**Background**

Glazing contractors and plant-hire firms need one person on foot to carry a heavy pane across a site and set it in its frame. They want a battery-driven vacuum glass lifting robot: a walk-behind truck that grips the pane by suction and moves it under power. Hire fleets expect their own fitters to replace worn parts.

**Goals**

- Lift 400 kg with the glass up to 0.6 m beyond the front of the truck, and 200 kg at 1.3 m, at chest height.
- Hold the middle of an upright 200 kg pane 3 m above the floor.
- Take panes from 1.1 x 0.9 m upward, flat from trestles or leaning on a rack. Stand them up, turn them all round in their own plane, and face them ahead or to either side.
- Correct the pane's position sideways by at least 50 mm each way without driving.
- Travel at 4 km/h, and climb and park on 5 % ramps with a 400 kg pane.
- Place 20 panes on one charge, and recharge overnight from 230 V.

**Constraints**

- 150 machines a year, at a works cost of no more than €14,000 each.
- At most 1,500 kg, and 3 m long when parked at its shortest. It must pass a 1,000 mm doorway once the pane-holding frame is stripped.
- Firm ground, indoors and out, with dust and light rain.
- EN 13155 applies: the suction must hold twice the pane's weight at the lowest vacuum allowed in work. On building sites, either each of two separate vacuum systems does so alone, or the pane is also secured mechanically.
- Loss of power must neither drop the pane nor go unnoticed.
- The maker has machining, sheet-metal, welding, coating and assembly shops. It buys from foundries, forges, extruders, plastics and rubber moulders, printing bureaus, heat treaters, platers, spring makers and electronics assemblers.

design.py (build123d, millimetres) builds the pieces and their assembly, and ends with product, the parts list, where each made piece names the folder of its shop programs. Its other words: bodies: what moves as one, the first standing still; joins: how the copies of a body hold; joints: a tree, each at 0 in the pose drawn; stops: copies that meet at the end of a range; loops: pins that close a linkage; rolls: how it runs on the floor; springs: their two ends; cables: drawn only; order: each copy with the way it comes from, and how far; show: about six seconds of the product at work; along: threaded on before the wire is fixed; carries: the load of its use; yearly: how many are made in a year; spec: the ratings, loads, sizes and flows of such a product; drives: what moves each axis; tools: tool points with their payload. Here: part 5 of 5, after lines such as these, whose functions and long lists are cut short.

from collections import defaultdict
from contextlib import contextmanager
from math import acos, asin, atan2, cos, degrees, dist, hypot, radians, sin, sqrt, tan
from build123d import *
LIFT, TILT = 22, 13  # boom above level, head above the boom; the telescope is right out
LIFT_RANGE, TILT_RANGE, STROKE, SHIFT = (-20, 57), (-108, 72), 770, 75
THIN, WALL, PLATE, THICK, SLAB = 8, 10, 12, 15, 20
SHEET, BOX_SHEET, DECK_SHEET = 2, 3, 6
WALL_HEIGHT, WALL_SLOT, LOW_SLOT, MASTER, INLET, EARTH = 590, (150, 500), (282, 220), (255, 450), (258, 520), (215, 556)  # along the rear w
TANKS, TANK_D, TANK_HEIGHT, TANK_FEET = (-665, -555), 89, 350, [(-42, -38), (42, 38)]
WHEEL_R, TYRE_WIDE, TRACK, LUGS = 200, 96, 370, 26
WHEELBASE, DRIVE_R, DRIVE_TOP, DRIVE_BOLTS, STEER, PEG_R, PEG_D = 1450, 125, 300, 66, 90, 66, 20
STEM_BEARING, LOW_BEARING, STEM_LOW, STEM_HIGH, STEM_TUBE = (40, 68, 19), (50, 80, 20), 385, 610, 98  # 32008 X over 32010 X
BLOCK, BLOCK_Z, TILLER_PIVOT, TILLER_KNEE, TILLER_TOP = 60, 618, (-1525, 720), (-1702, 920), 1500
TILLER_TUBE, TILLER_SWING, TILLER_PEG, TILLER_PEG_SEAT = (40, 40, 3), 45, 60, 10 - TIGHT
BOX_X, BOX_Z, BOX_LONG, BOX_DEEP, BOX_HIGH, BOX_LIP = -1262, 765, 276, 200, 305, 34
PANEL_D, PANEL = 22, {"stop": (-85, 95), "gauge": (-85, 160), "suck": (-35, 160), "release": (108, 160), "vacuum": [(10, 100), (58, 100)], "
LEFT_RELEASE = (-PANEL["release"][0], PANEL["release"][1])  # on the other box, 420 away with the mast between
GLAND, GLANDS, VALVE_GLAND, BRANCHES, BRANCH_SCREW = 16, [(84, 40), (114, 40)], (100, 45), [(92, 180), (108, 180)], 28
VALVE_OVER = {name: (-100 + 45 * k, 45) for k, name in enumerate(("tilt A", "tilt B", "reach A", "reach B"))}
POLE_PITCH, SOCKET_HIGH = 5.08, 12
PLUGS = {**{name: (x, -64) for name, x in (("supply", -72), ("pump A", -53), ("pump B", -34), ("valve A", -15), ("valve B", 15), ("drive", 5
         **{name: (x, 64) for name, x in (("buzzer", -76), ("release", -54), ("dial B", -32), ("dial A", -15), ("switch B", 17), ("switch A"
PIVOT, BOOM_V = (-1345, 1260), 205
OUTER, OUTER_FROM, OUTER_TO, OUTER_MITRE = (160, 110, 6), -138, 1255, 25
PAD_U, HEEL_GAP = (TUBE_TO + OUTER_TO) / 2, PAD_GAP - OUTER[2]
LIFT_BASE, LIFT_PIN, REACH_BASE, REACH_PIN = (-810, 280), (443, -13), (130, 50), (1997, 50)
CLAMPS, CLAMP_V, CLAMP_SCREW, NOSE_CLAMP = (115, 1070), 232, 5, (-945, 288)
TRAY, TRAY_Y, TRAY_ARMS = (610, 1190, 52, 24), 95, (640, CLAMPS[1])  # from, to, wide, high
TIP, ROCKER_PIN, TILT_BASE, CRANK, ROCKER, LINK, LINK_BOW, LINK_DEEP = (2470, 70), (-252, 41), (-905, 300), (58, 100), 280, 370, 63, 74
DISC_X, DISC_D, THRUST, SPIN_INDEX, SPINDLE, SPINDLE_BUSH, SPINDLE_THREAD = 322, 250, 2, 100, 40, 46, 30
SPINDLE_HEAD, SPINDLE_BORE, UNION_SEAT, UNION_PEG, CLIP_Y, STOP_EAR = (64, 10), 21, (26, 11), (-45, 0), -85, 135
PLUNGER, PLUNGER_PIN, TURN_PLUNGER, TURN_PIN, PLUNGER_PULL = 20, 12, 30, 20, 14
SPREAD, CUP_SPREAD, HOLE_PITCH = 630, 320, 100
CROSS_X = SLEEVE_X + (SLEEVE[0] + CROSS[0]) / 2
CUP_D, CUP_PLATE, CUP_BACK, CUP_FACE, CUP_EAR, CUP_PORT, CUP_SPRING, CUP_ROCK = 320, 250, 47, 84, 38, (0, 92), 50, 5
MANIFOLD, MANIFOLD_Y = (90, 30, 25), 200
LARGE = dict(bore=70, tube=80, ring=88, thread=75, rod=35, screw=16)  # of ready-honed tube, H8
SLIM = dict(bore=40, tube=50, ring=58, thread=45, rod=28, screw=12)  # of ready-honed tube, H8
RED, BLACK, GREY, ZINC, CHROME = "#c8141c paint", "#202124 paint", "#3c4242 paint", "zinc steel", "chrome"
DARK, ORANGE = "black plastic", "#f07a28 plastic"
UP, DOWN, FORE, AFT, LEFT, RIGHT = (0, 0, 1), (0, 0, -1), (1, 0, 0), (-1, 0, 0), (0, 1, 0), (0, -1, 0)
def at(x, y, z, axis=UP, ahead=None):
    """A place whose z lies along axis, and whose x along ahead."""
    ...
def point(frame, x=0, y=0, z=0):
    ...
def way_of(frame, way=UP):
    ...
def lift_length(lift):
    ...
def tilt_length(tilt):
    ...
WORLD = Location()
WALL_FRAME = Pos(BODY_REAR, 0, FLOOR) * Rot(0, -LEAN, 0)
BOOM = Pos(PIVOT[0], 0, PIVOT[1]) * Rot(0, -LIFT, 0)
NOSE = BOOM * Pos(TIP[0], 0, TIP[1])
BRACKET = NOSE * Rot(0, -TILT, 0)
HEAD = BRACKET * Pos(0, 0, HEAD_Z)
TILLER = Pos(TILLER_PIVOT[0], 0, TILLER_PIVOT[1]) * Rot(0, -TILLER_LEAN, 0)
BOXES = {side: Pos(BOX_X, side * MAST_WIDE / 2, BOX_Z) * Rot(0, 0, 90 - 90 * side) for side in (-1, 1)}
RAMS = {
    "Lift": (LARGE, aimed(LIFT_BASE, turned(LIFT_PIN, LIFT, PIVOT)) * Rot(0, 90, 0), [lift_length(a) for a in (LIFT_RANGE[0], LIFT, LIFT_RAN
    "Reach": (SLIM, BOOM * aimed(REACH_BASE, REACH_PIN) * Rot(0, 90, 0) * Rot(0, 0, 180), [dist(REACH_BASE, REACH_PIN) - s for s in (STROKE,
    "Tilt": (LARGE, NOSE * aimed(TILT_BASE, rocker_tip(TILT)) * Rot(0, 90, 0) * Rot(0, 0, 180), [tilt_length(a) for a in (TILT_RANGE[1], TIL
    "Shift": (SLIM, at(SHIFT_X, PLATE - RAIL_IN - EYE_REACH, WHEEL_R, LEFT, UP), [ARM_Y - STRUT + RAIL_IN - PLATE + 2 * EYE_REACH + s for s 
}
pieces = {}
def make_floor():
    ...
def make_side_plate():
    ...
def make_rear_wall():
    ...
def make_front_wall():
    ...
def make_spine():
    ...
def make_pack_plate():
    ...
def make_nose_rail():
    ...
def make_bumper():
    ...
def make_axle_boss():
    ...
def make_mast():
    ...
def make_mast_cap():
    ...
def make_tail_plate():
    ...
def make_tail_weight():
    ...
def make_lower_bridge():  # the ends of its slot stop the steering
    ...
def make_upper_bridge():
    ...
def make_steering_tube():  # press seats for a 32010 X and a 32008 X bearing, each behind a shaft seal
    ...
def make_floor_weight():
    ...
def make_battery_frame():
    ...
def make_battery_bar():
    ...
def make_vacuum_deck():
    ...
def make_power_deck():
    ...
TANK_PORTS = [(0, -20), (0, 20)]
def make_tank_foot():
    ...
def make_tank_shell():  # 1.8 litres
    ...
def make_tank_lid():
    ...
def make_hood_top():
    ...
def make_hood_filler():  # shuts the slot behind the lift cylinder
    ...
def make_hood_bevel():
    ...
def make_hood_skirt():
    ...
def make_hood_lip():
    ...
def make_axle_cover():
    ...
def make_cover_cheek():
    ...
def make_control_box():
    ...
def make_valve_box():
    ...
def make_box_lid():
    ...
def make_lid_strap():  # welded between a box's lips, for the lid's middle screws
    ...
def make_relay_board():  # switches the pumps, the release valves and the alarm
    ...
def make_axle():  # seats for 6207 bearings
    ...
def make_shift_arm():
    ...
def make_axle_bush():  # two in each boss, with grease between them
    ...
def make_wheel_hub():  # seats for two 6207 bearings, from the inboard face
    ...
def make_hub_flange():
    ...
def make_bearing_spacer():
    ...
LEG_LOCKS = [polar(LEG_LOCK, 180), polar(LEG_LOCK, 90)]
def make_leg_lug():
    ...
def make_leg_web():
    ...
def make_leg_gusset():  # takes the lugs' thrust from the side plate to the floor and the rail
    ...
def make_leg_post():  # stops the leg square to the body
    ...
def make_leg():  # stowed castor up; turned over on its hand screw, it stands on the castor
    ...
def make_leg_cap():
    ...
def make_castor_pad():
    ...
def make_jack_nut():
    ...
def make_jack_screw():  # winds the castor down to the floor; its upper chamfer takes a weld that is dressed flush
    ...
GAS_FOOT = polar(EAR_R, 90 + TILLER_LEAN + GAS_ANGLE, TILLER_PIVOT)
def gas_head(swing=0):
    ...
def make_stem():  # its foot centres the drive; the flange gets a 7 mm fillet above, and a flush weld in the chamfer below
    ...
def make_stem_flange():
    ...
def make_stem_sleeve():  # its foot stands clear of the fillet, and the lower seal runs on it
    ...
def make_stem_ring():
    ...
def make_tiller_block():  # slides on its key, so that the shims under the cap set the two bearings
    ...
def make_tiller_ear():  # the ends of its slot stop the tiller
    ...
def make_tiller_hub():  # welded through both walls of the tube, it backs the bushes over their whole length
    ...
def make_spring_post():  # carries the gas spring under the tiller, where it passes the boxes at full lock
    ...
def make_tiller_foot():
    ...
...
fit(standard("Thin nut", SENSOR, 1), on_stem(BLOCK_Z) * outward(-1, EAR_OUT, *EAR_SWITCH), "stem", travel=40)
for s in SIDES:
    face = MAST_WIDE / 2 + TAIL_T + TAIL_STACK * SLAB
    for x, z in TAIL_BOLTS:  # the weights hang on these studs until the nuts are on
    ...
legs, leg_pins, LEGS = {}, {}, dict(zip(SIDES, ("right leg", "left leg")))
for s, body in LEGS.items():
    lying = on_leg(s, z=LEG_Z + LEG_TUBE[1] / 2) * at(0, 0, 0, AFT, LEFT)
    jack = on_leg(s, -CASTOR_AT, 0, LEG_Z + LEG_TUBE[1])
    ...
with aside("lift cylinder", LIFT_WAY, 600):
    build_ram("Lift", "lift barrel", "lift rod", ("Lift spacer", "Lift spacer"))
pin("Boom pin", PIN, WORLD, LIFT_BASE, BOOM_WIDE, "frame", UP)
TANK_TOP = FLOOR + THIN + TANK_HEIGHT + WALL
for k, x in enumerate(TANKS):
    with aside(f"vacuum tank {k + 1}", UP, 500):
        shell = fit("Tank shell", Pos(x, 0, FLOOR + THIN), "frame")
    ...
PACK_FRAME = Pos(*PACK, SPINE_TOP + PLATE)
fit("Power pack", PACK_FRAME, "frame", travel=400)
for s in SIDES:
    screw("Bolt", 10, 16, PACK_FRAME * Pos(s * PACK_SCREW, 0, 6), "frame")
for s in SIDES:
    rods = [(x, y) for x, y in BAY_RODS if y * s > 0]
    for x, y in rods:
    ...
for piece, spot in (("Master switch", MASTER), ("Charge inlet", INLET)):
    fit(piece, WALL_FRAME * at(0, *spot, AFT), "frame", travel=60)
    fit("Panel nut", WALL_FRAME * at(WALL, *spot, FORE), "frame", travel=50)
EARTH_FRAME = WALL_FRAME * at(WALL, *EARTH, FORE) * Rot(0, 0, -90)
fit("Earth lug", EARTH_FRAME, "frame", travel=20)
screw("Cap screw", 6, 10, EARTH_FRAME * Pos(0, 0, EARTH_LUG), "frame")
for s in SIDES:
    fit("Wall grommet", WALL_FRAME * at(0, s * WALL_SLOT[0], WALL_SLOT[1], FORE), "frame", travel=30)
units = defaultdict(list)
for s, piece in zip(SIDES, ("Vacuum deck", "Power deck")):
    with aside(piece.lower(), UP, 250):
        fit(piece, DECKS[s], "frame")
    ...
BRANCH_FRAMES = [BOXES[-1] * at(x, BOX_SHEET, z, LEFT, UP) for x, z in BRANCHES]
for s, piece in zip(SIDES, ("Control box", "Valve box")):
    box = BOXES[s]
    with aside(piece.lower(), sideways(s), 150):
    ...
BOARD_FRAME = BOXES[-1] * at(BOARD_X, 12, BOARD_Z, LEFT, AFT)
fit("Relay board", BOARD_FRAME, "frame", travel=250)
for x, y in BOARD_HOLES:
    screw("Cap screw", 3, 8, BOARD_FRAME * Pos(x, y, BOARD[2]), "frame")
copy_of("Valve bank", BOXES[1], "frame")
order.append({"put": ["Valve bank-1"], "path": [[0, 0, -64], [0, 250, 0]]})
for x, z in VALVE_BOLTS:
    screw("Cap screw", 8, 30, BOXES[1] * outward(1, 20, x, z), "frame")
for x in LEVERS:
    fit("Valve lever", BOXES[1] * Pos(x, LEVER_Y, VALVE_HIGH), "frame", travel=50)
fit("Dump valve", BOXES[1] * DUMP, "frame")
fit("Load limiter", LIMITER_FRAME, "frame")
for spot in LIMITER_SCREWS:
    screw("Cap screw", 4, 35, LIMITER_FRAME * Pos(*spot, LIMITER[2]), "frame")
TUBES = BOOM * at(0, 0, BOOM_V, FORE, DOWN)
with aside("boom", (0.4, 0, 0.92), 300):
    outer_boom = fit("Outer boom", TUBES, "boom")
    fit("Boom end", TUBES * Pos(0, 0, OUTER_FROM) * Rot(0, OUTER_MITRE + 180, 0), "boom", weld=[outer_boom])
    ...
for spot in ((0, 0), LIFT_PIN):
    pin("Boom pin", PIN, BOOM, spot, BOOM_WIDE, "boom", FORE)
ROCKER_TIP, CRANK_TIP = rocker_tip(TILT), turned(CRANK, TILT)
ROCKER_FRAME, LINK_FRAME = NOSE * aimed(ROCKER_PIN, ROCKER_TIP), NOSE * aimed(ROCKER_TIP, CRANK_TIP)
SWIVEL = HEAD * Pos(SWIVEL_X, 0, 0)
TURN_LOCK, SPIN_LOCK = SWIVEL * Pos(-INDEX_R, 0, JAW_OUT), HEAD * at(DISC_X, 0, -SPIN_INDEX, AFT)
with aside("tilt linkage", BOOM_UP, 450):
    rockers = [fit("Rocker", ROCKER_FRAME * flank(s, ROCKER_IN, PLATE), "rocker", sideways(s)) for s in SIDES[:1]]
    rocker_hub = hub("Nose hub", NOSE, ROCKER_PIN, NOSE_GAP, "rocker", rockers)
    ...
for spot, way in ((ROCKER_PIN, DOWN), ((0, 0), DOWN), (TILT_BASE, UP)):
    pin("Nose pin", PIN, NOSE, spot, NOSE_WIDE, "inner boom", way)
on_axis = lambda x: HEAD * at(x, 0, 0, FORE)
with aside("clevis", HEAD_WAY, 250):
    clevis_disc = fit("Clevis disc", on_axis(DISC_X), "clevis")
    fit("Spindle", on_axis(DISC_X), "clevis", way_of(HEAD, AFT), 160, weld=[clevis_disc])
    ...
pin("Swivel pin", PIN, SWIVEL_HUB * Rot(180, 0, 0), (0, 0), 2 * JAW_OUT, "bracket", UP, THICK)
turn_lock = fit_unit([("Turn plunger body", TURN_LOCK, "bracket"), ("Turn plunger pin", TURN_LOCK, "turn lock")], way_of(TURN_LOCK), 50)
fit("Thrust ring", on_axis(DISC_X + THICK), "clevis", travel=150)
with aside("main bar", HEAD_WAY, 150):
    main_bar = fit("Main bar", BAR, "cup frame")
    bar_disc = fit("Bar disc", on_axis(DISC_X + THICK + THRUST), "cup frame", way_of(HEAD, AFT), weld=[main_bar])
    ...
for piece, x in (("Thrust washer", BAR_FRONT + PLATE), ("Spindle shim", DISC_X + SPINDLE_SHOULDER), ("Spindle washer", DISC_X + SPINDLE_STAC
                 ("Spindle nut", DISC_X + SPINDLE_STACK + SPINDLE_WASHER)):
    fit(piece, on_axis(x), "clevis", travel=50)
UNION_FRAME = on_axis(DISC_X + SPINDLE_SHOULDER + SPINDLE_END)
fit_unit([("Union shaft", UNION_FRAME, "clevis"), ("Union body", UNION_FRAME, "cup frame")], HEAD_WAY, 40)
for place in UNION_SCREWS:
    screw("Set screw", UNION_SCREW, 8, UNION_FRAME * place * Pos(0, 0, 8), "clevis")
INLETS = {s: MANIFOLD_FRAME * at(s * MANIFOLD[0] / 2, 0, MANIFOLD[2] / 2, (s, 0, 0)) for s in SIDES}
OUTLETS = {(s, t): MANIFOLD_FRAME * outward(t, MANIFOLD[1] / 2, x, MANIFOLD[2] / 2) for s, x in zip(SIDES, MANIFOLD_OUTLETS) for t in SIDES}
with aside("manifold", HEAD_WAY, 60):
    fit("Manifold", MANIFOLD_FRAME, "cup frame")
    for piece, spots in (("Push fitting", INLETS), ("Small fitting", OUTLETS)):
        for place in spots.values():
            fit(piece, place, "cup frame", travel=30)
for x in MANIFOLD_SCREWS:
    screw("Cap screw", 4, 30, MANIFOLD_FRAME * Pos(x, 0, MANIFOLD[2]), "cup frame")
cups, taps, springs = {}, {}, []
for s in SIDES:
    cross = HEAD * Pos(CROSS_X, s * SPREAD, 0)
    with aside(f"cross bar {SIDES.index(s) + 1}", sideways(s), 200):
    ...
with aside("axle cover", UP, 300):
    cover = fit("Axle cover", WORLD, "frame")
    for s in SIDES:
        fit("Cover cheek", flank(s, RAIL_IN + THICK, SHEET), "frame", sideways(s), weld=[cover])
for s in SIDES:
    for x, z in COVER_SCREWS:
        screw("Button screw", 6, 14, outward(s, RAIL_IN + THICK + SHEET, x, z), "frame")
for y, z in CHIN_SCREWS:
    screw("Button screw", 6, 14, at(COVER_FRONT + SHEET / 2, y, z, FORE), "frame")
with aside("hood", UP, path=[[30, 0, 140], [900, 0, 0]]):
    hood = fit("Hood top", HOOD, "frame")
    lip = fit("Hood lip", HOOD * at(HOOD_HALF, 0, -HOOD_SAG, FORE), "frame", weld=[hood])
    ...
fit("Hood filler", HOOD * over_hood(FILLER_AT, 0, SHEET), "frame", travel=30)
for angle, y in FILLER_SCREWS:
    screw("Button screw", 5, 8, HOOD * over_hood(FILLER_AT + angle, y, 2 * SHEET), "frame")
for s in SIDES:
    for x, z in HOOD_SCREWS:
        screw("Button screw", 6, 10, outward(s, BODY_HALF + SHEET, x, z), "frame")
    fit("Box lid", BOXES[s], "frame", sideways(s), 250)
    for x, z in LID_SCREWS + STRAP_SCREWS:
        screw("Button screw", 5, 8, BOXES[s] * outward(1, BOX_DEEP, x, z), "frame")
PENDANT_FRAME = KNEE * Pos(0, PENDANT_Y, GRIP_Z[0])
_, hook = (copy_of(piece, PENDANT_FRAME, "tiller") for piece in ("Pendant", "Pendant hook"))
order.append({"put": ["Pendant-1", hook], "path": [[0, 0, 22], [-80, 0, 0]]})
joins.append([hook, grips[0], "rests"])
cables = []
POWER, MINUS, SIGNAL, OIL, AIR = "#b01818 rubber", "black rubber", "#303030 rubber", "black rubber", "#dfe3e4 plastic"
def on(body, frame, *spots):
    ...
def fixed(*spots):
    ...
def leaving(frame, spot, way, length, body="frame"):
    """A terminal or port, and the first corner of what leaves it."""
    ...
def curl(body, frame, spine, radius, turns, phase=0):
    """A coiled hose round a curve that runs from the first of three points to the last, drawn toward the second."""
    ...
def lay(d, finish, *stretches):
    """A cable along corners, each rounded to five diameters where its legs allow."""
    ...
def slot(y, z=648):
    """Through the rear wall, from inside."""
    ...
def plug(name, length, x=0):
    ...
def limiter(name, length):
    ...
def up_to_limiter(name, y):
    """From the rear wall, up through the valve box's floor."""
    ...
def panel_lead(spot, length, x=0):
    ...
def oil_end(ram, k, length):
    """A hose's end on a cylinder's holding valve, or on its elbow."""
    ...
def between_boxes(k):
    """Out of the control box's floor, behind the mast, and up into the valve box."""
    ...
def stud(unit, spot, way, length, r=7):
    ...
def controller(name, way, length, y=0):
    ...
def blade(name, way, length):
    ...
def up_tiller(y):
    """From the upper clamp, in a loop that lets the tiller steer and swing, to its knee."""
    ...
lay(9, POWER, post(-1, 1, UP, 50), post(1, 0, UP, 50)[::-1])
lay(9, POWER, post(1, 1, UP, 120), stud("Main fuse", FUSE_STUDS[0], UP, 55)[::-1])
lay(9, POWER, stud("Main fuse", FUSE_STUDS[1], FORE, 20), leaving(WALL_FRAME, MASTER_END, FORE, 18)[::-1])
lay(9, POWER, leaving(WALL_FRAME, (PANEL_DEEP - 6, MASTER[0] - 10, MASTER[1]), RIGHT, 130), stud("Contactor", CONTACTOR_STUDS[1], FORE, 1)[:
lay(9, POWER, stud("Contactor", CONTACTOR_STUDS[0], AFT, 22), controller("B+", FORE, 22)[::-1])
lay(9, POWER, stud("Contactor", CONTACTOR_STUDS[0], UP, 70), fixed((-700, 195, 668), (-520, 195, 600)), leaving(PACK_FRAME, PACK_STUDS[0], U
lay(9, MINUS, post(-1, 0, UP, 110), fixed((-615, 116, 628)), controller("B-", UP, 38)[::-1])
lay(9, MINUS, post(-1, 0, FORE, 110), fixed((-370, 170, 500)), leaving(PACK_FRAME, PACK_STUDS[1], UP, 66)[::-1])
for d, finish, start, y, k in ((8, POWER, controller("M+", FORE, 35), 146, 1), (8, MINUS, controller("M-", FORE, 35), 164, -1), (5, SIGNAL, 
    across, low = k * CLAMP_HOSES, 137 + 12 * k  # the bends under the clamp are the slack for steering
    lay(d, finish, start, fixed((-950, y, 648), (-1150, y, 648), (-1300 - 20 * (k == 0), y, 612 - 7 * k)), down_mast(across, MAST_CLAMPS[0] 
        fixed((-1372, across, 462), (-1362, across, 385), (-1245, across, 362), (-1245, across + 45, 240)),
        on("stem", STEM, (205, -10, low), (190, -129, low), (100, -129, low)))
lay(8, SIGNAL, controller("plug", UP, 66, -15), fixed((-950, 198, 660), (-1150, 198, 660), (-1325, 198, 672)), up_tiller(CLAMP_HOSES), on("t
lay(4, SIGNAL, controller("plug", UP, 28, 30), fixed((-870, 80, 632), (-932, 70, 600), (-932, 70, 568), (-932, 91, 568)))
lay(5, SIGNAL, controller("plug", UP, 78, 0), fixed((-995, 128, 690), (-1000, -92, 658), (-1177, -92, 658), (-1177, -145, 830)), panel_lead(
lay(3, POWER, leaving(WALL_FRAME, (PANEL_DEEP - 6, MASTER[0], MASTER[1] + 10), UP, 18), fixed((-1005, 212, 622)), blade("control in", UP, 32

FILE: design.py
for k, (finish, name) in enumerate(((POWER, "control out"), (MINUS, "minus"))):
    x, y, pole = -1015 - 6 * k, -104 - 5 * k, POLE_PITCH * (k - 0.5)
    lay(3, finish, blade(name, UP, 44 + 6 * k), fixed((x, 160, 622), (x, y, 680), (-1060, y, 648), (point(BOARD_FRAME, PLUGS["supply"][0] + pole)[0], y, 648)), plug("supply", -y - 64, pole)[::-1])
lay(4, MINUS, blade("minus", LEFT, 29), fixed((-875, 152, 571), (-875, 116, 590)), controller("B-", FORE, 24)[::-1])
lay(4, SIGNAL, leaving(BOXES[1], (80, 20, VALVE_LOW), DOWN, 40), fixed((-1182, 82, 800), (-1182, 84, 660), (-960, 84, 660), (-640, 84, 640), (-480, 150, 540), (-460, 185, 424), (-430, 185, 424)))
lay(7, SIGNAL, leaving(WALL_FRAME, (PANEL_DEEP, *INLET), FORE, 40), fixed((-885, 275, 640), (-885, 275, 575), (-844, 275, 575)))
lay(3, "#58a030 rubber", leaving(EARTH_FRAME, EARTH_TIP, LEFT, 22), on("frame", WALL_FRAME, (66, INLET[0], EARTH[1] - 4)), leaving(WALL_FRAME, (PANEL_DEEP, INLET[0], INLET[1] + 7), FORE, 22)[::-1])
lay(4, POWER, fixed((-844, 228, 590), (-878, 228, 590), (-895, 212, 610)), blade("charge out", UP, 30)[::-1])
lay(4, POWER, blade("charge in", UP, 34), stud("Main fuse", FUSE_STUDS[1], UP, 26)[::-1])
lay(4, MINUS, fixed((-844, 216, 571), (-937, 216, 571)), blade("minus", RIGHT, 1)[:1])
for k, (pump, valve) in enumerate(zip(units["Vacuum pump"], units["Release valve"])):
    y = -128 + 12 * k
    lay(5, SIGNAL, leaving(pump, PUMP_LEAD, AFT, 20), on("frame", pump, (-92, 25, 130)), slot(y, 660), fixed((point(BOARD_FRAME, PLUGS[f"pump {'AB'[k]}"][0])[0], y, 660)), plug(f"pump {'AB'[k]}", -y - 64)[::-1])
    lay(4, SIGNAL, leaving(valve, RELEASE_LEAD, RIGHT, 16), on("frame", valve, (-10, -52, 88)), slot(y - 24, 638), fixed((point(BOARD_FRAME, PLUGS[f"valve {'AB'[k]}"][0])[0], y - 24, 638)), plug(f"valve {'AB'[k]}", -y - 40)[::-1])
for name, spot, poles, drop in (("switch A", PANEL["vacuum"][0], 4, 20), ("switch B", PANEL["vacuum"][1], 4, 26), ("dial A", PANEL["dial"][0], 2, 34), ("dial B", PANEL["dial"][1], 2, 38),
                                ("release", PANEL["release"], 2, 44), ("suck", PANEL["suck"], 4, 40), ("buzzer", PANEL["buzzer"], 2, 50), ("supply", PANEL["gauge"], 2, 60), ("drive", PANEL["stop"], 1, 70)):
    for k, finish in enumerate((POWER, MINUS, SIGNAL, SIGNAL)[:poles]):
        pole = k - (poles - 1) / 2
        lay(2, finish, panel_lead(spot, drop, -3 * pole - 3), plug(name, 34, POLE_PITCH * pole)[::-1])
lay(2, MINUS, panel_lead(PANEL["stop"], 76, 5), plug("drive", 40, POLE_PITCH / 2)[::-1])
left_release = lambda x: leaving(BOXES[1], (LEFT_RELEASE[0] + x, LEFT_RELEASE[1], BOX_HIGH - PANEL_DEEP), DOWN, 60)[::-1]
lay(4, SIGNAL, panel_lead(PANEL["release"], 60, 5), between_boxes(0), left_release(-4))
lay(4, SIGNAL, plug("release", 70, 1.5 * POLE_PITCH), between_boxes(1), left_release(4))
lay(4, SIGNAL, panel_lead(PANEL["stop"], 100, 7), between_boxes(2), leaving(BOXES[1], (-104, 70, VALVE_LOW), DOWN, 25)[::-1])
LIFT_FRAME = RAMS["Lift"][1]
for k, (name, gauge) in enumerate(zip(("base", "rod"), rams["Lift"]["gauges"])):
    y = 112 - 6 * k
    lay(4, SIGNAL, leaving(gauge, PRESSURE_LEAD, UP, 18 - 5 * k, "lift barrel"), on("lift barrel", LIFT_FRAME, (40, 64 - 5 * k, 240), (10, 60 - 5 * k, 340)),
        fixed((-900, y - 50, 626), (-1000, y, 622), (-1070, y, 632), (-1200, y, 632)), up_to_limiter(name, y + 22))
lay(4, SIGNAL, controller("plug", UP, 58, 22), fixed((-950, 134, 664), (-1120, 134, 664), (-1200, 134, 632)), up_to_limiter("travel", 142))
lay(5, SIGNAL, plug("limiter", 60), between_boxes(3), limiter("board", 40)[::-1])
lay(5, SIGNAL, limiter("bank", 28), on("frame", BOXES[1], (-91, 75, VALVE_LOW)))
lay(4, SIGNAL, limiter("dump", 74), leaving(BOXES[1] * DUMP, DUMP_LEAD, FORE, 32)[::-1])
lay(5, SIGNAL, leaving(BOOM_SENSOR_FRAME, BOOM_SENSOR_LEAD, LEFT, 40, "boom"), on("boom", BOOM, (190, 71, 145), (130, 73, 135), (60, 84, 130), (20, 84, -60)),
    on("frame", BOXES[1], (*VALVE_GLAND, BOX_HIGH + 70), (*VALVE_GLAND, VALVE_HIGH - 8), (118, 90, 250), (118, 140, 86)), limiter("boom", 93)[::-1])
lay(1, ZINC, on("boom", BOOM_SENSOR_FRAME, WIRE_MOUTH), on("inner boom", ANCHOR_FRAME, Vector(ANCHOR_BALL) - Vector(4, 0, 0)))  # the sensor's wire, which its drum winds in
lay(4, SIGNAL, leaving(SENSOR_FRAME, (0, 0, SENSOR_LENGTH), UP, 25, "stem"), on("tiller", TILLER, (30, -70, 150), (26, -12, 200)), on("tiller", KNEE, (26, 0, TILLER_KNEE[1] + 9), (26, 0, TILLER_TOP)))
for s, body in LEGS.items():  # the pins' lanyards
    lay(1.5, ZINC, on(body + " pin", on_leg(s, *LEG_LOCKS[0], LEG_TOP), Vector(LEG_RING) + Vector(16, 0, 0), (40, s * 20, 50)), on("frame", on_leg(s, z=LEG_TOP), (50, s * 45, 20), (30, 0, 3), (8, 0, 3)))
LOOPS = [("tiller", Vector(TILLER_KNEE[0] - 48 - k, PENDANT_Y - 62 + (130 - 2 * k) * sin(radians(45 * k)), 1145 + k + (205 - 2 * k) * cos(radians(45 * k))),
          Vector(-1, (130 - 2 * k) * cos(radians(45 * k)), -(205 - 2 * k) * sin(radians(45 * k))).normalized()) for k in range(2, 18)]
lay(8, SIGNAL, leaving(BOXES[1], (-48, 50, VALVE_LOW), DOWN, 245), up_tiller(-CLAMP_HOSES), on("tiller", KNEE, (26, -CLAMP_HOSES, 1180), (26, -50, 1285), (-50, -91, 1285)), LOOPS,
    on("tiller", PENDANT_FRAME, (-60, 10, -130), (0, 22, -130), (0, 22, -PENDANT_DROP)))

# Oil: pack to valve bank and back, and a pair of hoses to each cylinder
under = lambda name, z: leaving(BOXES[1], (*VALVE_UNDER[name], VALVE_LOW - 18), DOWN, BOX_Z + VALVE_LOW - 18 - z)
over = lambda name: leaving(BOXES[1], (*VALVE_OVER[name], VALVE_NIPPLE), UP, 55)
side_way = lambda x, z, front: fixed((x, 284, 700 - (x + 1192) / 4), (x, 284, z), (front, 284, z))
for name, x, z, port, high in (("P", -1150, 410, 0, 500), ("T", -1175, 390, 1, 520)):
    lay(11, OIL, under(name, 720 - 20 * port), side_way(x, z, -488), fixed((-486, 200, high)), leaving(PACK_FRAME, PACK_PORTS[port], UP, high - 425)[::-1])
for k, (name, x, z) in enumerate((("shift A", -1235, 366), ("shift B", -1260, 346))):
    lay(9, OIL, under(name, 735 - 15 * k), side_way(x, z, -540), fixed((-470, 250 - 14 * k, 281), (-330, 250 - 14 * k, 281), (-308, 112 - 20 * k, 310), (-212, 112 - 20 * k, 310)), oil_end("Shift", k, 48))
for k, (name, y, z) in enumerate((("lift A", 94, 644), ("lift B", 120, 657))):
    lay(11, OIL, under(name, z), fixed((-1015 + 14 * k, y, z), (-985 + 20 * k, -56, z)), on("lift barrel", LIFT_FRAME, (10 + 25 * k, -58, 340), (50 + 25 * k, -62, 230)), oil_end("Lift", k, 42))
for ram in ("Lift", "Reach", "Tilt"):  # a steel pipe from each holding valve to the rod's side
    lay(8, ZINC, leaving(oil_ports[ram, 0], HOLDING_TIP, FORE, 40, rams[ram]["body"]), leaving(oil_ports[ram, 1], ELBOW_TIP, FORE, 60, rams[ram]["body"])[::-1])
for k, name in enumerate(("reach A", "reach B")):
    lay(9, OIL, over(name), on("boom", BOOM, (-60 - 14 * k, 100 + 12 * k, -50), (-20 - 14 * k, 100 + 12 * k, 106)), oil_end("Reach", k, 66 + 12 * k))
# The tilt hoses run under the tray, and back over its end into a sleeve that rolls along it to the nose
SLEEVE_D, SLEEVE_BEND, SLEEVE_END = 30, 1100, 1470
SLEEVE_V = BOOM_V - OUTER[0] / 2 + SHEET + SLEEVE_D / 2 + 3, TIP[1] + NOSE_CLAMP[1]
along_boom = lambda body, u, v, way: [(body, Vector(point(BOOM, u, TRAY_Y, v)), Vector(way_of(BOOM, way)))]
lay(SLEEVE_D, DARK, along_boom("boom", TRAY[1] - 10, SLEEVE_V[0], AFT), along_boom("boom", SLEEVE_BEND, SLEEVE_V[0], AFT),
    along_boom("inner boom", SLEEVE_BEND - (SLEEVE_V[1] - SLEEVE_V[0]) / 2, sum(SLEEVE_V) / 2, UP), along_boom("inner boom", SLEEVE_BEND, SLEEVE_V[1], FORE), along_boom("inner boom", SLEEVE_END, SLEEVE_V[1], FORE))
for k, (name, s) in enumerate(zip(("tilt A", "tilt B"), (1, -1))):
    v, y, low = CLAMP_V + s * CLAMP_HOSES, BOOM_GAP / 2 + CLAMP_Y, (TRAY_CLAMP + s * CLAMP_HOSES, BOOM_V - OUTER[0] / 2 - THIN - CLAMP_Y)
    in_sleeve = TRAY_Y + 6 * s
    lay(8, OIL, over(name), on("boom", BOOM, (-160 + 20 * k, y, -30), (-110 + 20 * k, y, v), (190 - 12 * k, y, v), (300 - 12 * k, *low), (TRAY[1] + 50, *low), (TRAY[1] + 50, in_sleeve, SLEEVE_V[0]), (TRAY[1] - 10, in_sleeve, SLEEVE_V[0])))
    clamped = NOSE_WIDE / 2 + CLAMP_Y, SLEEVE_V[1] + s * CLAMP_HOSES
    lay(8, OIL, on("inner boom", BOOM, (SLEEVE_END, TRAY_Y, SLEEVE_V[1] + 6 * s), (SLEEVE_END + 28, *clamped), (SLEEVE_END + 100 + 40 * k, *clamped)), oil_end("Tilt", k, 70))

# Vacuum, two circuits, each on a diagonal pair of cups: pump, check valve, tank, release valve, filter, branch to switch and gauge, boom, spindle, rotary union, manifold, cup tap, cup
for k, (pump, valve, x, s) in enumerate(zip(units["Vacuum pump"], units["Release valve"], TANKS[::-1], SIDES)):
    tank = lambda port, tip, length: leaving(Pos(x, TANK_PORTS[port][1], TANK_TOP), tip, UP, length)[::-1]
    lay(8, AIR, leaving(pump, PUMP_PORT, FORE, (110, 60)[k]), fixed((-620, -70, 620)) if k else [], tank(0, CHECK_TIP, 50))
    lay(8, AIR, leaving(valve, RELEASE_PORT, FORE, 40), on("frame", valve, (70, 0, 118)), fixed((-730, -60 + 40 * k, 672), (x - 60, 20, 625 + 40 * k)), tank(1, PUSH_TIP, 65 + 40 * k))
    branch, way_out, y = BRANCH_FRAMES[1 - k], GLANDS[1 - k], -200 + 60 * k
    lay(8, AIR, leaving(valve * at(*RELEASE_OUT, AFT), FILTER_TIP, UP, 16), fixed((-1066, y, 645), (-1345 + 14 * k, y, 648), (-1352 + 14 * k, -110, 800)), leaving(branch, (-BRANCH_HALF, 0, BRANCH_RUN), AFT, 55)[::-1])
    for port, spot in zip(BRANCH_PORTS, (PANEL["dial"][k], PANEL["vacuum"][k])):
        lay(4, AIR, leaving(branch, port, UP, 30), panel_lead(spot, 45, 6)[::-1])
    v, bow, hose_y = CLAMP_V - s * CLAMP_HOSES, 95 * k, -BOOM_GAP / 2 - CLAMP_Y
    clip = DISC_X - CLIP_HOSES[k][1], CLIP_HOSES[k][0]
    lay(8, AIR, leaving(branch, (BRANCH_HALF, 0, BRANCH_RUN), FORE, 25), on("frame", BOXES[-1], (*way_out, BOX_HIGH - 35), (*way_out, BOX_HIGH + 60)),
        on("boom", BOOM, (-205 + bow, hose_y, -20), (-205 + bow, hose_y, v - 90), (-110 + bow, hose_y, v), (1140, hose_y, v), (1230, hose_y - 20, v - 40)),
        curl("inner boom", BOOM, [(1320 + 14 * k, -112, 110), (1800, -116, -120), (2380 + 14 * k, -116, -75)], 27, 15),
        on("clevis", HEAD, (170, -170 - 12 * k, -130), (clip[0], -185 - 12 * k, clip[1]), (clip[0], -55, clip[1]), (clip[0], *UNION_TAILS[k])), on("clevis", UNION_FRAME, (*UNION_TAILS[k], UNION_SEAT[1])))
    lay(8, AIR, leaving(UNION_FRAME, UNION_PORTS[k], FORE, (25, MANIFOLD_Y + 62)[k], "cup frame"), leaving(INLETS[s], PUSH_TIP, UP, (25, 37)[k], "cup frame")[::-1])
for (s, t), outlet in OUTLETS.items():
    side, reach = s * t, SPREAD - CUP_PORT[1]
    y = MANIFOLD_Y + side * MANIFOLD_OUTLETS[1]
    spine = [(420, y + side * 60, t * 125), (400, side * reach / 2 + y / 2, t * 250 - 40), (385, side * (reach - 65), t * (CUP_SPREAD - 15))]
    lay(6, AIR, leaving(outlet, PUSH_TIP, UP, 45 + 10 * s * (t < 0), "cup frame"), curl("cup frame", HEAD, spine, 18, 9 if side > 0 else 18), leaving(taps[side, t], TAP_TIP, UP, 50, cups[side, t][0])[::-1])


def hinge(name, on, moves, frame, axis=RIGHT, **more):
    return {"name": name, "type": "hinge", "on": on, "moves": moves, "at": point(frame), "axis": way_of(frame, axis), **more}


def slide(name, on, moves, frame, span, axis=UP, **more):
    return {**hinge(name, on, moves, frame, axis, **more), "type": "slide", "range": span}


def stroke(ram):
    shut, drawn, out = RAMS[ram][2]
    return [round(shut - drawn, 2), round(out - drawn, 2)]


def on_side(frame, spot):
    return frame * Pos(spot[0], 0, spot[1])


def push(size, pulling=False):
    """Newtons at the working pressure."""
    return PRESSURE * 0.785 * (size["bore"] ** 2 - pulling * size["rod"] ** 2)


def boom_at(lift, tilt):
    """The strokes of the two cylinders that set the boom and the head to these angles."""
    return {"lift ram": round(lift_length(lift) - lift_length(LIFT), 1), "tilt ram": round(tilt_length(tilt) - tilt_length(TILT), 1)}


def ram_drive(ram, rated, speed):
    return {"joint": RAM_JOINTS[ram], "by": [rams[ram]["barrel"], rams[ram]["rod"]], "rated": round(rated, -2), "peak": round(rated * RELIEF / PRESSURE, -2), "speed": speed, "brake": True}


PAYLOAD, PRESSURE, RELIEF = 400, 20, 21  # kg and MPa
RAM_JOINTS = {"Lift": "lift ram", "Reach": "telescope", "Tilt": "tilt ram", "Shift": "side shift"}
# Valve levers, buttons, throttle, cup taps and castors move within their bought units, and are drawn still
joints = [
    slide("side shift", "frame", "axle", Pos(0, 0, WHEEL_R), stroke("Shift"), LEFT),
    hinge("right wheel", "axle", "right wheel", Pos(0, -TRACK, WHEEL_R), LEFT),
    hinge("left wheel", "axle", "left wheel", Pos(0, TRACK, WHEEL_R), LEFT),
    hinge("steering", "frame", "stem", on_stem(STEM_LOW), UP, range=[-STEER, STEER], holds_by="hand", after={"tiller": TILLER_SWING}),
    hinge("travel", "stem", "drive wheel", on_stem(DRIVE_R), LEFT),
    hinge("tiller", "stem", "tiller", TILLER, range=[0, TILLER_SWING], holds_by=gas_spring),  # let go, the gas spring lifts it against its upper stop
    hinge("gas spring", "stem", "gas rod", GAS),
    slide("gas stroke", "gas rod", "gas body", GAS, [round(dist(GAS_FOOT, gas_head(TILLER_SWING)) - GAS_LENGTH, 2), 0]),
    hinge("lift", "frame", "boom", BOOM, range=[a - LIFT for a in LIFT_RANGE]),
    hinge("lift barrel", "frame", "lift barrel", on_side(WORLD, LIFT_BASE)),
    slide("lift ram", "lift barrel", "lift rod", RAMS["Lift"][1], stroke("Lift")),
    slide("telescope", "boom", "inner boom", TUBES * Pos(0, 0, PAD_U), stroke("Reach")),
    hinge("tilt", "inner boom", "bracket", NOSE, range=[a - TILT for a in TILT_RANGE]),
    hinge("rocker", "inner boom", "rocker", ROCKER_FRAME),
    hinge("link", "rocker", "link", LINK_FRAME),
    hinge("tilt barrel", "inner boom", "tilt barrel", on_side(NOSE, TILT_BASE)),
    slide("tilt ram", "tilt barrel", "tilt rod", RAMS["Tilt"][1], stroke("Tilt")),
    # A hand pulls each plunger and turns it to its rest position, and its own spring puts it back
    slide("turn lock", "bracket", "turn lock", TURN_LOCK, [0, PLUNGER_PULL], holds_by="hand"),
    hinge("side turn", "bracket", "clevis", SWIVEL, UP, range=[-90, 90], after={"turn lock": PLUNGER_PULL}, holds_by=[turn_lock[1], clevis[1]]),
    slide("spin lock", "clevis", "spin lock", SPIN_LOCK, [0, PLUNGER_PULL], holds_by="hand"),
    hinge("pad rotation", "clevis", "cup frame", on_axis(DISC_X), UP, after={"spin lock": PLUNGER_PULL}, holds_by=[spin_lock[1], bar_disc]),
    *[hinge(body, "cup frame", body, frame, LEFT, range=[-CUP_ROCK, CUP_ROCK]) for body, frame, *_ in cups.values()],
    # For work each leg is also taken off its hand screw and turned over, and its castor is wound down to the floor and locked; only its swing is listed
    *[slide(body + " pin", "frame", body + " pin", on_leg(s, *LEG_LOCKS[0], LEG_TOP), [0, LEG_PIN], comes_out=True) for s, body in LEGS.items()],
    *[hinge(body, "frame", body, on_leg(s, z=LEG_TOP), (0, 0, -s), range=[0, 90], after={body + " pin": LEG_PIN}, holds_by=[leg_pins[s], legs[s]]) for s, body in LEGS.items()],
]
stops = [
    *[{"joint": RAM_JOINTS[ram], "at": end, "between": pair} for ram, parts in rams.items() for end, pair in zip(stroke(ram), parts["stops"])],
    *[{"joint": "side turn", "at": 90 * s, "between": [clevis[1], cheek]} for s, cheek in zip(SIDES, cheeks)],
    *[{"joint": "steering", "at": a, "between": [steering_peg, lower_bridge]} for a in (-STEER, STEER)],
    *[{"joint": "tiller", "at": a, "between": [tiller_peg, ears[0]]} for a in (0, TILLER_SWING)],
    *[{"joint": joint, "at": a, "between": lock} for joint, lock in (("turn lock", turn_lock), ("spin lock", spin_lock)) for a in (0, PLUNGER_PULL)],
    *[{"joint": body, "at": a, "between": [plate, bar]} for body, _, plate, bar, _ in cups.values() for a in (-CUP_ROCK, CUP_ROCK)],
    *[{"joint": body, "at": 90, "between": [legs[s], leg_posts[s]]} for s, body in LEGS.items()],
]


def placed(piece, shape):
    return [place * shape for place in places[piece]]


if __name__ == "__main__":
    assembly = Compound(children=[
        *placed("Floor", make_floor()),  # Floor
        *placed("Rear wall", make_rear_wall()),  # Rear wall
        *placed("Mast", make_mast()),  # Mast
        *placed("Mast cap", make_mast_cap()),  # Mast cap
        *placed("Mast hub", make_mast_hub()),  # Mast hub
        *placed("Spine", make_spine()),  # Spine
        *placed("Nose rail", make_nose_rail()),  # Nose rail
        *placed("Front wall", make_front_wall()),  # Front wall
        *placed("Bumper", make_bumper()),  # Bumper
        *placed("Pack plate", make_pack_plate()),  # Pack plate
        *placed("Axle boss", make_axle_boss()),  # Axle boss
        *placed("Tail plate", make_tail_plate()),  # Tail plate
        *placed("Lower bridge", make_lower_bridge()),  # Lower bridge
        *placed("Steering tube", make_steering_tube()),  # Steering tube
        *placed("Upper bridge", make_upper_bridge()),  # Upper bridge

        *placed("Leg gusset", make_leg_gusset()),  # Leg gusset
        *placed("Side plate", make_side_plate()),  # Side plate
        *placed("Leg lug", make_leg_lug()),  # Leg lug
        *placed("Leg post", make_leg_post()),  # Leg post
        *placed("Leg web", make_leg_web()),  # Leg web
        *placed("Flanged bush", make_flanged_bush()),  # Flanged bush
        *placed("Axle bush", make_axle_bush()),  # Axle bush
        *placed("Axle wiper", make_axle_wiper()),  # Axle wiper
        *placed("Grease nipple", make_grease_nipple()),  # Grease nipple
        *placed("Hose clamp", make_hose_clamp()),  # Hose clamp
        *placed("Cap screw M5x40", make_cap_screw(5, 40)),  # Cap screw M5x40
        *placed("Shift barrel", make_shift_barrel()),  # Shift barrel
        *placed("Slim base", make_slim_base()),  # Slim base
        *placed("Slim ring", make_slim_ring()),  # Slim ring
        *placed("Port boss", make_port_boss()),  # Port boss
        *placed("Shift foot", make_shift_foot()),  # Shift foot
        *placed("Shift rod", make_shift_rod()),  # Shift rod
        *placed("Slim gland", make_slim_gland()),  # Slim gland
        *placed("Seal 35x4", make_seal(35, 4)),  # Seal 35x4
        *placed("Slim rod guide", make_slim_rod_guide()),  # Slim rod guide
        *placed("Slim rod seal", make_slim_rod_seal()),  # Slim rod seal
        *placed("Slim wiper", make_slim_wiper()),  # Slim wiper
        *placed("Seal 24x2.5", make_seal(24, 2.5)),  # Seal 24x2.5
        *placed("Slim piston", make_slim_piston()),  # Slim piston
        *placed("Slim piston seal", make_slim_piston_seal()),  # Slim piston seal
        *placed("Slim piston guide", make_slim_piston_guide()),  # Slim piston guide
        *placed("Cap screw M12x55", make_cap_screw(12, 55)),  # Cap screw M12x55
        *placed("Elbow", make_elbow()),  # Elbow
        *placed("Bolt M10x25", make_bolt(10, 25)),  # Bolt M10x25
        *placed("Shift strut", make_shift_strut()),  # Shift strut
        *placed("Axle", make_axle()),  # Axle
        *placed("Shift arm", make_shift_arm()),  # Shift arm
        *placed("Bolt M12x160", make_bolt(12, 160)),  # Bolt M12x160
        *placed("Wheel hub", make_wheel_hub()),  # Wheel hub
        *placed("Hub flange", make_hub_flange()),  # Hub flange
        *placed("Wheel bearing inner", make_wheel_bearing_inner()),  # Wheel bearing inner
        *placed("Wheel bearing outer", make_wheel_bearing_outer()),  # Wheel bearing outer
        *placed("Bearing spacer", make_bearing_spacer()),  # Bearing spacer
        *placed("Pin cap", make_pin_cap()),  # Pin cap
        *placed("Sunk screw M8x20", make_sunk_screw(8, 20)),  # Sunk screw M8x20
        *placed("Tyre", make_tyre()),  # Tyre
        *placed("Rim", make_rim()),  # Rim
        *placed("Bolt M8x16", make_bolt(8, 16)),  # Bolt M8x16
        *placed("Nut M8", make_nut(8)),  # Nut M8
        *placed("Bolt M12x20", make_bolt(12, 20)),  # Bolt M12x20
        *placed("Lower bearing cone", make_lower_bearing_cone()),  # Lower bearing cone
        *placed("Lower bearing cup", make_lower_bearing_cup()),  # Lower bearing cup
        *placed("Lower seal", make_lower_seal()),  # Lower seal
        *placed("Stem bearing cone", make_stem_bearing_cone()),  # Stem bearing cone
        *placed("Stem bearing cup", make_stem_bearing_cup()),  # Stem bearing cup
        *placed("Stem seal", make_stem_seal()),  # Stem seal
        *placed("Stem", make_stem()),  # Stem
        *placed("Stem flange", make_stem_flange()),  # Stem flange
        *placed("Stem sleeve", make_stem_sleeve()),  # Stem sleeve
        *placed("Dowel 20x50", make_dowel(20, 50)),  # Dowel 20x50
        *placed("Drive gearbox", make_drive_gearbox()),  # Drive gearbox
        *placed("Drive motor", make_drive_motor()),  # Drive motor
        *placed("Drive brake", make_drive_brake()),  # Drive brake
        *placed("Drive wheel", make_drive_wheel()),  # Drive wheel
        *placed("Cap screw M10x30", make_cap_screw(10, 30)),  # Cap screw M10x30
        *placed("Stem ring", make_stem_ring()),  # Stem ring
        *placed("Stem key", make_stem_key()),  # Stem key
        *placed("Tiller block", make_tiller_block()),  # Tiller block
        *placed("Tiller ear", make_tiller_ear()),  # Tiller ear
        *placed("Stem shim", make_stem_shim()),  # Stem shim
        *placed("Tiller foot", make_tiller_foot()),  # Tiller foot
        *placed("Tiller column", make_tiller_column()),  # Tiller column
        *placed("Grip loop", make_grip_loop()),  # Grip loop
        *placed("Spring post", make_spring_post()),  # Spring post
        *placed("Tiller hub", make_tiller_hub()),  # Tiller hub
        *placed("Tiller bush", make_tiller_bush()),  # Tiller bush
        *placed("Tiller shim", make_tiller_shim()),  # Tiller shim
        *placed("Tiller head", make_tiller_head()),  # Tiller head
        *placed("Belly button", make_belly_button()),  # Belly button
        *placed("Butterfly", make_butterfly()),  # Butterfly
        *placed("Button screw M6x25", make_button_screw(6, 25)),  # Button screw M6x25
        *placed("Tiller washer", make_tiller_washer()),  # Tiller washer
        *placed("Tiller screw", make_tiller_screw()),  # Tiller screw
        *placed("Lock nut M10", make_lock_nut(10)),  # Lock nut M10
        *placed("Tiller peg", make_tiller_peg()),  # Tiller peg
        *placed("Gas spring rod", make_gas_spring_rod()),  # Gas spring rod
        *placed("Gas spring body", make_gas_spring_body()),  # Gas spring body
        *placed("Spring screw", make_spring_screw()),  # Spring screw
        *placed("Tiller switch", make_tiller_switch()),  # Tiller switch
        *placed("Thin nut M12x1", make_thin_nut(12)),  # Thin nut M12x1
        *placed("Tie rod M16x140", make_tie_rod(16, 140)),  # Tie rod M16x140
        *placed("Tail weight", make_tail_weight()),  # Tail weight
        *placed("Washer M16", make_washer(16)),  # Washer M16
        *placed("Nut M16", make_nut(16)),  # Nut M16
        *placed("Leg", make_leg()),  # Leg
        *placed("Leg cap", make_leg_cap()),  # Leg cap
        *placed("Jack nut", make_jack_nut()),  # Jack nut
        *placed("Jack screw", make_jack_screw()),  # Jack screw
        *placed("Castor pad", make_castor_pad()),  # Castor pad
        *placed("Thin nut M24x1.5", make_thin_nut(24)),  # Thin nut M24x1.5
        *placed("Castor fork", make_castor_fork()),  # Castor fork
        *placed("Castor wheel", make_castor_wheel()),  # Castor wheel
        *placed("Bolt M8x12", make_bolt(8, 12)),  # Bolt M8x12
        *placed("Bolt M10x100", make_bolt(10, 100)),  # Bolt M10x100
        *placed("Star knob", make_star_knob()),  # Star knob
        *placed("Leg pin", make_leg_pin()),  # Leg pin
        *placed("Lift barrel", make_lift_barrel()),  # Lift barrel
        *placed("Large base", make_large_base()),  # Large base
        *placed("Large ring", make_large_ring()),  # Large ring
        *placed("Large eye", make_large_eye()),  # Large eye
        *placed("Large bush", make_large_bush()),  # Large bush
        *placed("Lift spacer", make_lift_spacer()),  # Lift spacer
        *placed("Lift rod", make_lift_rod()),  # Lift rod
        *placed("Rod neck", make_rod_neck()),  # Rod neck
        *placed("Large gland", make_large_gland()),  # Large gland
        *placed("Seal 65x4", make_seal(65, 4)),  # Seal 65x4
        *placed("Large rod guide", make_large_rod_guide()),  # Large rod guide
        *placed("Large rod seal", make_large_rod_seal()),  # Large rod seal
        *placed("Large wiper", make_large_wiper()),  # Large wiper
        *placed("Seal 31x2.5", make_seal(31, 2.5)),  # Seal 31x2.5
        *placed("Large piston", make_large_piston()),  # Large piston
        *placed("Large piston seal", make_large_piston_seal()),  # Large piston seal
        *placed("Large piston guide", make_large_piston_guide()),  # Large piston guide
        *placed("Cap screw M16x55", make_cap_screw(16, 55)),  # Cap screw M16x55
        *placed("Holding valve", make_holding_valve()),  # Holding valve
        *placed("Pressure sensor", make_pressure_sensor()),  # Pressure sensor
        *placed("Large shim", make_large_shim()),  # Large shim
        *placed("Boom pin", make_boom_pin()),  # Boom pin
        *placed("Pin key", make_pin_key()),  # Pin key
        *placed("Tank shell", make_tank_shell()),  # Tank shell
        *placed("Tank foot", make_tank_foot()),  # Tank foot
        *placed("Tank lid", make_tank_lid()),  # Tank lid
        *placed("Check valve", make_check_valve()),  # Check valve
        *placed("Push fitting", make_push_fitting()),  # Push fitting
        *placed("Screw plug", make_screw_plug()),  # Screw plug
        *placed("Cap screw M8x20", make_cap_screw(8, 20)),  # Cap screw M8x20
        *placed("Power pack", make_power_pack()),  # Power pack
        *placed("Bolt M10x16", make_bolt(10, 16)),  # Bolt M10x16
        *placed("Tie rod M12x380", make_tie_rod(12, 380)),  # Tie rod M12x380
        *placed("Floor weight", make_floor_weight()),  # Floor weight
        *placed("Battery frame", make_battery_frame()),  # Battery frame
        *placed("Battery liner", make_battery_liner()),  # Battery liner
        *placed("Nut M12", make_nut(12)),  # Nut M12
        *placed("Battery", make_battery()),  # Battery
        *placed("Battery bar", make_battery_bar()),  # Battery bar
        *placed("Lock nut M12", make_lock_nut(12)),  # Lock nut M12
        *placed("Master switch", make_master_switch()),  # Master switch
        *placed("Panel nut", make_panel_nut()),  # Panel nut
        *placed("Charge inlet", make_charge_inlet()),  # Charge inlet
        *placed("Earth lug", make_earth_lug()),  # Earth lug
        *placed("Cap screw M6x10", make_cap_screw(6, 10)),  # Cap screw M6x10
        *placed("Wall grommet", make_wall_grommet()),  # Wall grommet
        *placed("Vacuum deck", make_vacuum_deck()),  # Vacuum deck
        *placed("Vacuum pump", make_vacuum_pump()),  # Vacuum pump
        *placed("Cap screw M5x10", make_cap_screw(5, 10)),  # Cap screw M5x10
        *placed("Release valve", make_release_valve()),  # Release valve
        *placed("Filter", make_filter()),  # Filter
        *placed("Button screw M6x14", make_button_screw(6, 14)),  # Button screw M6x14
        *placed("Power deck", make_power_deck()),  # Power deck
        *placed("Charger", make_charger()),  # Charger
        *placed("Controller", make_controller()),  # Controller
        *placed("Main fuse", make_main_fuse()),  # Main fuse
        *placed("Fuse block", make_fuse_block()),  # Fuse block
        *placed("Contactor", make_contactor()),  # Contactor
        *placed("Control box", make_control_box()),  # Control box
        *placed("Lid strap", make_lid_strap()),  # Lid strap
        *placed("Clinch nut M5", make_clinch_nut(5)),  # Clinch nut M5
        *placed("Box grommet", make_box_grommet()),  # Box grommet
        *placed("Standoff M3x12", make_standoff(3, 12)),  # Standoff M3x12
        *placed("Hose branch", make_hose_branch()),  # Hose branch
        *placed("Cap screw M4x8", make_cap_screw(4, 8)),  # Cap screw M4x8
        *placed("Box gasket", make_box_gasket()),  # Box gasket
        *placed("Stop button", make_stop_button()),  # Stop button
        *placed("Battery gauge", make_battery_gauge()),  # Battery gauge
        *placed("Push button", make_push_button()),  # Push button
        *placed("Release button", make_release_button()),  # Release button
        *placed("Vacuum switch", make_vacuum_switch()),  # Vacuum switch
        *placed("Vacuum gauge", make_vacuum_gauge()),  # Vacuum gauge
        *placed("Buzzer", make_buzzer()),  # Buzzer
        *placed("Cable gland M16", make_cable_gland(16)),  # Cable gland M16
        *placed("Thin nut M16x1.5", make_thin_nut(16)),  # Thin nut M16x1.5
        *placed("Cap screw M8x12", make_cap_screw(8, 12)),  # Cap screw M8x12
        *placed("Valve box", make_valve_box()),  # Valve box
        *placed("Relay board", make_relay_board()),  # Relay board
        *placed("Cap screw M3x8", make_cap_screw(3, 8)),  # Cap screw M3x8
        *placed("Valve bank", make_valve_bank()),  # Valve bank
        *placed("Cap screw M8x30", make_cap_screw(8, 30)),  # Cap screw M8x30
        *placed("Valve lever", make_valve_lever()),  # Valve lever
        *placed("Dump valve", make_dump_valve()),  # Dump valve
        *placed("Load limiter", make_load_limiter()),  # Load limiter
        *placed("Cap screw M4x35", make_cap_screw(4, 35)),  # Cap screw M4x35
        *placed("Outer boom", make_outer_boom()),  # Outer boom
        *placed("Boom end", make_boom_end()),  # Boom end
        *placed("Boom cheek", make_boom_cheek()),  # Boom cheek
        *placed("Kite plate", make_kite_plate()),  # Kite plate
        *placed("Collar side", make_collar_side()),  # Collar side
        *placed("Collar top", make_collar_top()),  # Collar top
        *placed("Tray arm", make_tray_arm()),  # Tray arm
        *placed("Inner boom", make_inner_boom()),  # Inner boom
        *placed("Nose packer", make_nose_packer()),  # Nose packer
        *placed("Nose plate", make_nose_plate()),  # Nose plate
        *placed("Heel stud", make_heel_stud()),  # Heel stud
        *placed("Heel shim", make_heel_shim()),  # Heel shim
        *placed("Heel pad", make_heel_pad()),  # Heel pad
        *placed("Pad frame", make_pad_frame()),  # Pad frame
        *placed("Wear pad", make_wear_pad()),  # Wear pad
        *placed("Pad shim", make_pad_shim()),  # Pad shim
        *placed("Sunk screw M8x16", make_sunk_screw(8, 16)),  # Sunk screw M8x16
        *placed("Reach barrel", make_reach_barrel()),  # Reach barrel
        *placed("Ram eye", make_ram_eye()),  # Ram eye
        *placed("Reach bush", make_reach_bush()),  # Reach bush
        *placed("Cheek spacer", make_cheek_spacer()),  # Cheek spacer
        *placed("Reach rod", make_reach_rod()),  # Reach rod
        *placed("Nose spacer", make_nose_spacer()),  # Nose spacer
        *placed("Stop tube", make_stop_tube()),  # Stop tube
        *placed("Small shim", make_small_shim()),  # Small shim
        *placed("Cheek pin", make_cheek_pin()),  # Cheek pin
        *placed("Ram pin", make_ram_pin()),  # Ram pin
        *placed("Hose tray", make_hose_tray()),  # Hose tray
        *placed("Button screw M5x8", make_button_screw(5, 8)),  # Button screw M5x8
        *placed("Boom sensor", make_boom_sensor()),  # Boom sensor
        *placed("Wire anchor", make_wire_anchor()),  # Wire anchor
        *placed("Rocker", make_rocker()),  # Rocker
        *placed("Nose hub", make_nose_hub()),  # Nose hub
        *placed("Curved link", make_curved_link()),  # Curved link
        *placed("Link stay", make_link_stay()),  # Link stay
        *placed("Link bush", make_link_bush()),  # Link bush
        *placed("Tilt barrel", make_tilt_barrel()),  # Tilt barrel
        *placed("Tilt spacer", make_tilt_spacer()),  # Tilt spacer
        *placed("Tilt rod", make_tilt_rod()),  # Tilt rod
        *placed("Eye bush", make_eye_bush()),  # Eye bush
        *placed("Link pin", make_link_pin()),  # Link pin
        *placed("Link cap", make_link_cap()),  # Link cap
        *placed("Bracket side", make_bracket_side()),  # Bracket side
        *placed("Lower jaw", make_lower_jaw()),  # Lower jaw
        *placed("Upper jaw", make_upper_jaw()),  # Upper jaw
        *placed("Nose pin", make_nose_pin()),  # Nose pin
        *placed("Clevis disc", make_clevis_disc()),  # Clevis disc
        *placed("Spindle", make_spindle()),  # Spindle
        *placed("Clevis plate", make_clevis_plate()),  # Clevis plate
        *placed("Swivel hub", make_swivel_hub()),  # Swivel hub
        *placed("Plunger body", make_plunger_body()),  # Plunger body
        *placed("Plunger pin", make_plunger_pin()),  # Plunger pin
        *placed("Hose clip", make_hose_clip()),  # Hose clip
        *placed("Cap screw M5x50", make_cap_screw(5, 50)),  # Cap screw M5x50
        *placed("Swivel pin", make_swivel_pin()),  # Swivel pin
        *placed("Turn plunger body", make_turn_plunger_body()),  # Turn plunger body
        *placed("Turn plunger pin", make_turn_plunger_pin()),  # Turn plunger pin
        *placed("Thrust ring", make_thrust_ring()),  # Thrust ring
        *placed("Main bar", make_main_bar()),  # Main bar
        *placed("Bar disc", make_bar_disc()),  # Bar disc
        *placed("Bar boss", make_bar_boss()),  # Bar boss
        *placed("Spindle bush", make_spindle_bush()),  # Spindle bush
        *placed("Dowel 8x60", make_dowel(8, 60)),  # Dowel 8x60
        *placed("Thrust washer", make_thrust_washer()),  # Thrust washer
        *placed("Spindle shim", make_spindle_shim()),  # Spindle shim
        *placed("Spindle washer", make_spindle_washer()),  # Spindle washer
        *placed("Spindle nut", make_spindle_nut()),  # Spindle nut
        *placed("Union shaft", make_union_shaft()),  # Union shaft
        *placed("Union body", make_union_body()),  # Union body
        *placed("Set screw M5x8", make_set_screw(5, 8)),  # Set screw M5x8
        *placed("Manifold", make_manifold()),  # Manifold
        *placed("Small fitting", make_small_fitting()),  # Small fitting
        *placed("Cap screw M4x30", make_cap_screw(4, 30)),  # Cap screw M4x30
        *placed("Cross bar", make_cross_bar()),  # Cross bar
        *placed("Bar sleeve", make_bar_sleeve()),  # Bar sleeve
        *placed("Clamp boss", make_clamp_boss()),  # Clamp boss
        *placed("Cross bar cap", make_cross_bar_cap()),  # Cross bar cap
        *placed("Sleeve screw", make_sleeve_screw()),  # Sleeve screw
        *placed("Clamp knob", make_clamp_knob()),  # Clamp knob
        *placed("Bar plug", make_bar_plug()),  # Bar plug
        *placed("Cup spring", make_cup_spring()),  # Cup spring
        *placed("Cup plate", make_cup_plate()),  # Cup plate
        *placed("Cup", make_cup()),  # Cup
        *placed("Cup screw", make_cup_screw()),  # Cup screw
        *placed("Washer M12", make_washer(12)),  # Washer M12
        *placed("Cup tap", make_cup_tap()),  # Cup tap
        *placed("Axle cover", make_axle_cover()),  # Axle cover
        *placed("Cover cheek", make_cover_cheek()),  # Cover cheek
        *placed("Hood top", make_hood_top()),  # Hood top
        *placed("Hood lip", make_hood_lip()),  # Hood lip
        *placed("Hood bevel", make_hood_bevel()),  # Hood bevel
        *placed("Hood skirt", make_hood_skirt()),  # Hood skirt
        *placed("Hood filler", make_hood_filler()),  # Hood filler
        *placed("Button screw M6x10", make_button_screw(6, 10)),  # Button screw M6x10
        *placed("Box lid", make_box_lid()),  # Box lid
        *placed("Pendant", make_pendant()),  # Pendant
        *placed("Pendant hook", make_pendant_hook()),  # Pendant hook
    ])

product = {
    "name": "Vacuum glazing robot 400 kg",
    "yearly": 150,
    "pieces": pieces,
    "bodies": dict(bodies),
    "joins": joins,
    "joints": joints,
    "stops": stops,

    "loops": [{"between": pair, "at": point(on_side(frame, spot)), "axis": RIGHT}
              for pair, frame, spot in ((["lift rod", "boom"], BOOM, LIFT_PIN), (["tilt rod", "rocker"], NOSE, ROCKER_TIP), (["link", "bracket"], BRACKET, CRANK), (["gas body", "tiller"], GAS, (0, GAS_LENGTH)))],
    "springs": springs,
    # The pump gives 5 L/min at 20 MPa, and its relief valve opens at 21 MPa. The valve bank's regulators meter only the oil that goes into a cylinder, and spill the rest to the tank:
    # 5, 5, 3 and 1.5 L/min into the bases, and into the rod sides what gives the same speed. Lowering 400 kg takes 2.7 MPa on the rod side and 8.8 on the base, which the limiter reads as 6.8.
    # Port relief valves limit the push of the telescope to 12 MPa, and of the side shift to 10 MPa.
    # A cylinder has no brake: its holding valve, or the side shift's pilot-operated check valves, lock the oil in
    "drives": [
        {"joint": "travel", "by": [drive_motor, drive_wheel], "rated": 110, "peak": 260, "speed": 560, "brake": True},
        ram_drive("Lift", push(LARGE), 21),
        ram_drive("Reach", push(SLIM, pulling=True), 66),
        ram_drive("Tilt", push(LARGE, pulling=True), 13),
        ram_drive("Shift", push(SLIM, pulling=True), 20),
    ],
    # 400 kg is the rating with the telescope in; the load limiter lowers it to 200 kg right out, and high lifts need the outriggers. The full rating stands for every pose
    "tools": [{"on": main_bar, "at": point(HEAD, CROSS_X + CUP_FACE), "payload_kg": PAYLOAD}],
    "carries": [{"on": [cup for *_, cup in cups.values()], "newtons": round(PAYLOAD * 9.81)}],
    "rolls": {"along": FORE, "wheels": [["right wheel", tyres[-1]], ["left wheel", tyres[1]], ["travel", drive_wheel]], "driven_by": "travel"},
    "cables": cables,
    "order": order,
    "show": [
        {"move": {**boom_at(0, 0), "telescope": -500, "tiller": TILLER_SWING}, "seconds": 1.3},
        {"move": {"travel": 150, "side shift": 50}, "seconds": 1},
        {"move": {**boom_at(32, -32), "telescope": -200, "steering": 30, "spin lock": PLUNGER_PULL, "turn lock": PLUNGER_PULL}, "seconds": 1.2},
        {"move": {"pad rotation": 90, "side turn": 35, "steering": 0}, "seconds": 1.1},
        {"move": {"side turn": 0, "spin lock": 0}, "seconds": 0.5},
        {"move": {**boom_at(52, 38), "telescope": 0, "side shift": 0, "turn lock": 0}, "seconds": 1.4},
    ],
    "spec": {
        "grams": 1280000, "volts": 24, "watts": 3400,
        "loads": [{"in": parts["barrel"], "bar": 10 * RELIEF} for parts in rams.values()],
        # The air's way through hoses, release valves, tanks and pumps isn't listed, only through the union, the manifold and one of the cups
        "flows": [{"of": "air", "bar": -0.75, "in": point(OUTLETS[s, t], z=10), "out": point(INLETS[s], z=10), "bore": 3} for s, t in OUTLETS]
        + [{"of": "air", "bar": -0.75, "in": point(UNION_FRAME, x - 3, y, z), "out": point(UNION_FRAME, *tail, UNION_SEAT[1] - UNION_TAIL + 3), "bore": 3} for (x, y, z), tail in zip(UNION_PORTS, UNION_TAILS)]
        + [{"of": "air", "bar": -0.75, "in": point(taps[1, 1], z=CUP_BACK - CUP_FRONT - 3), "out": point(taps[1, 1], z=40), "bore": 3}],
    },
}
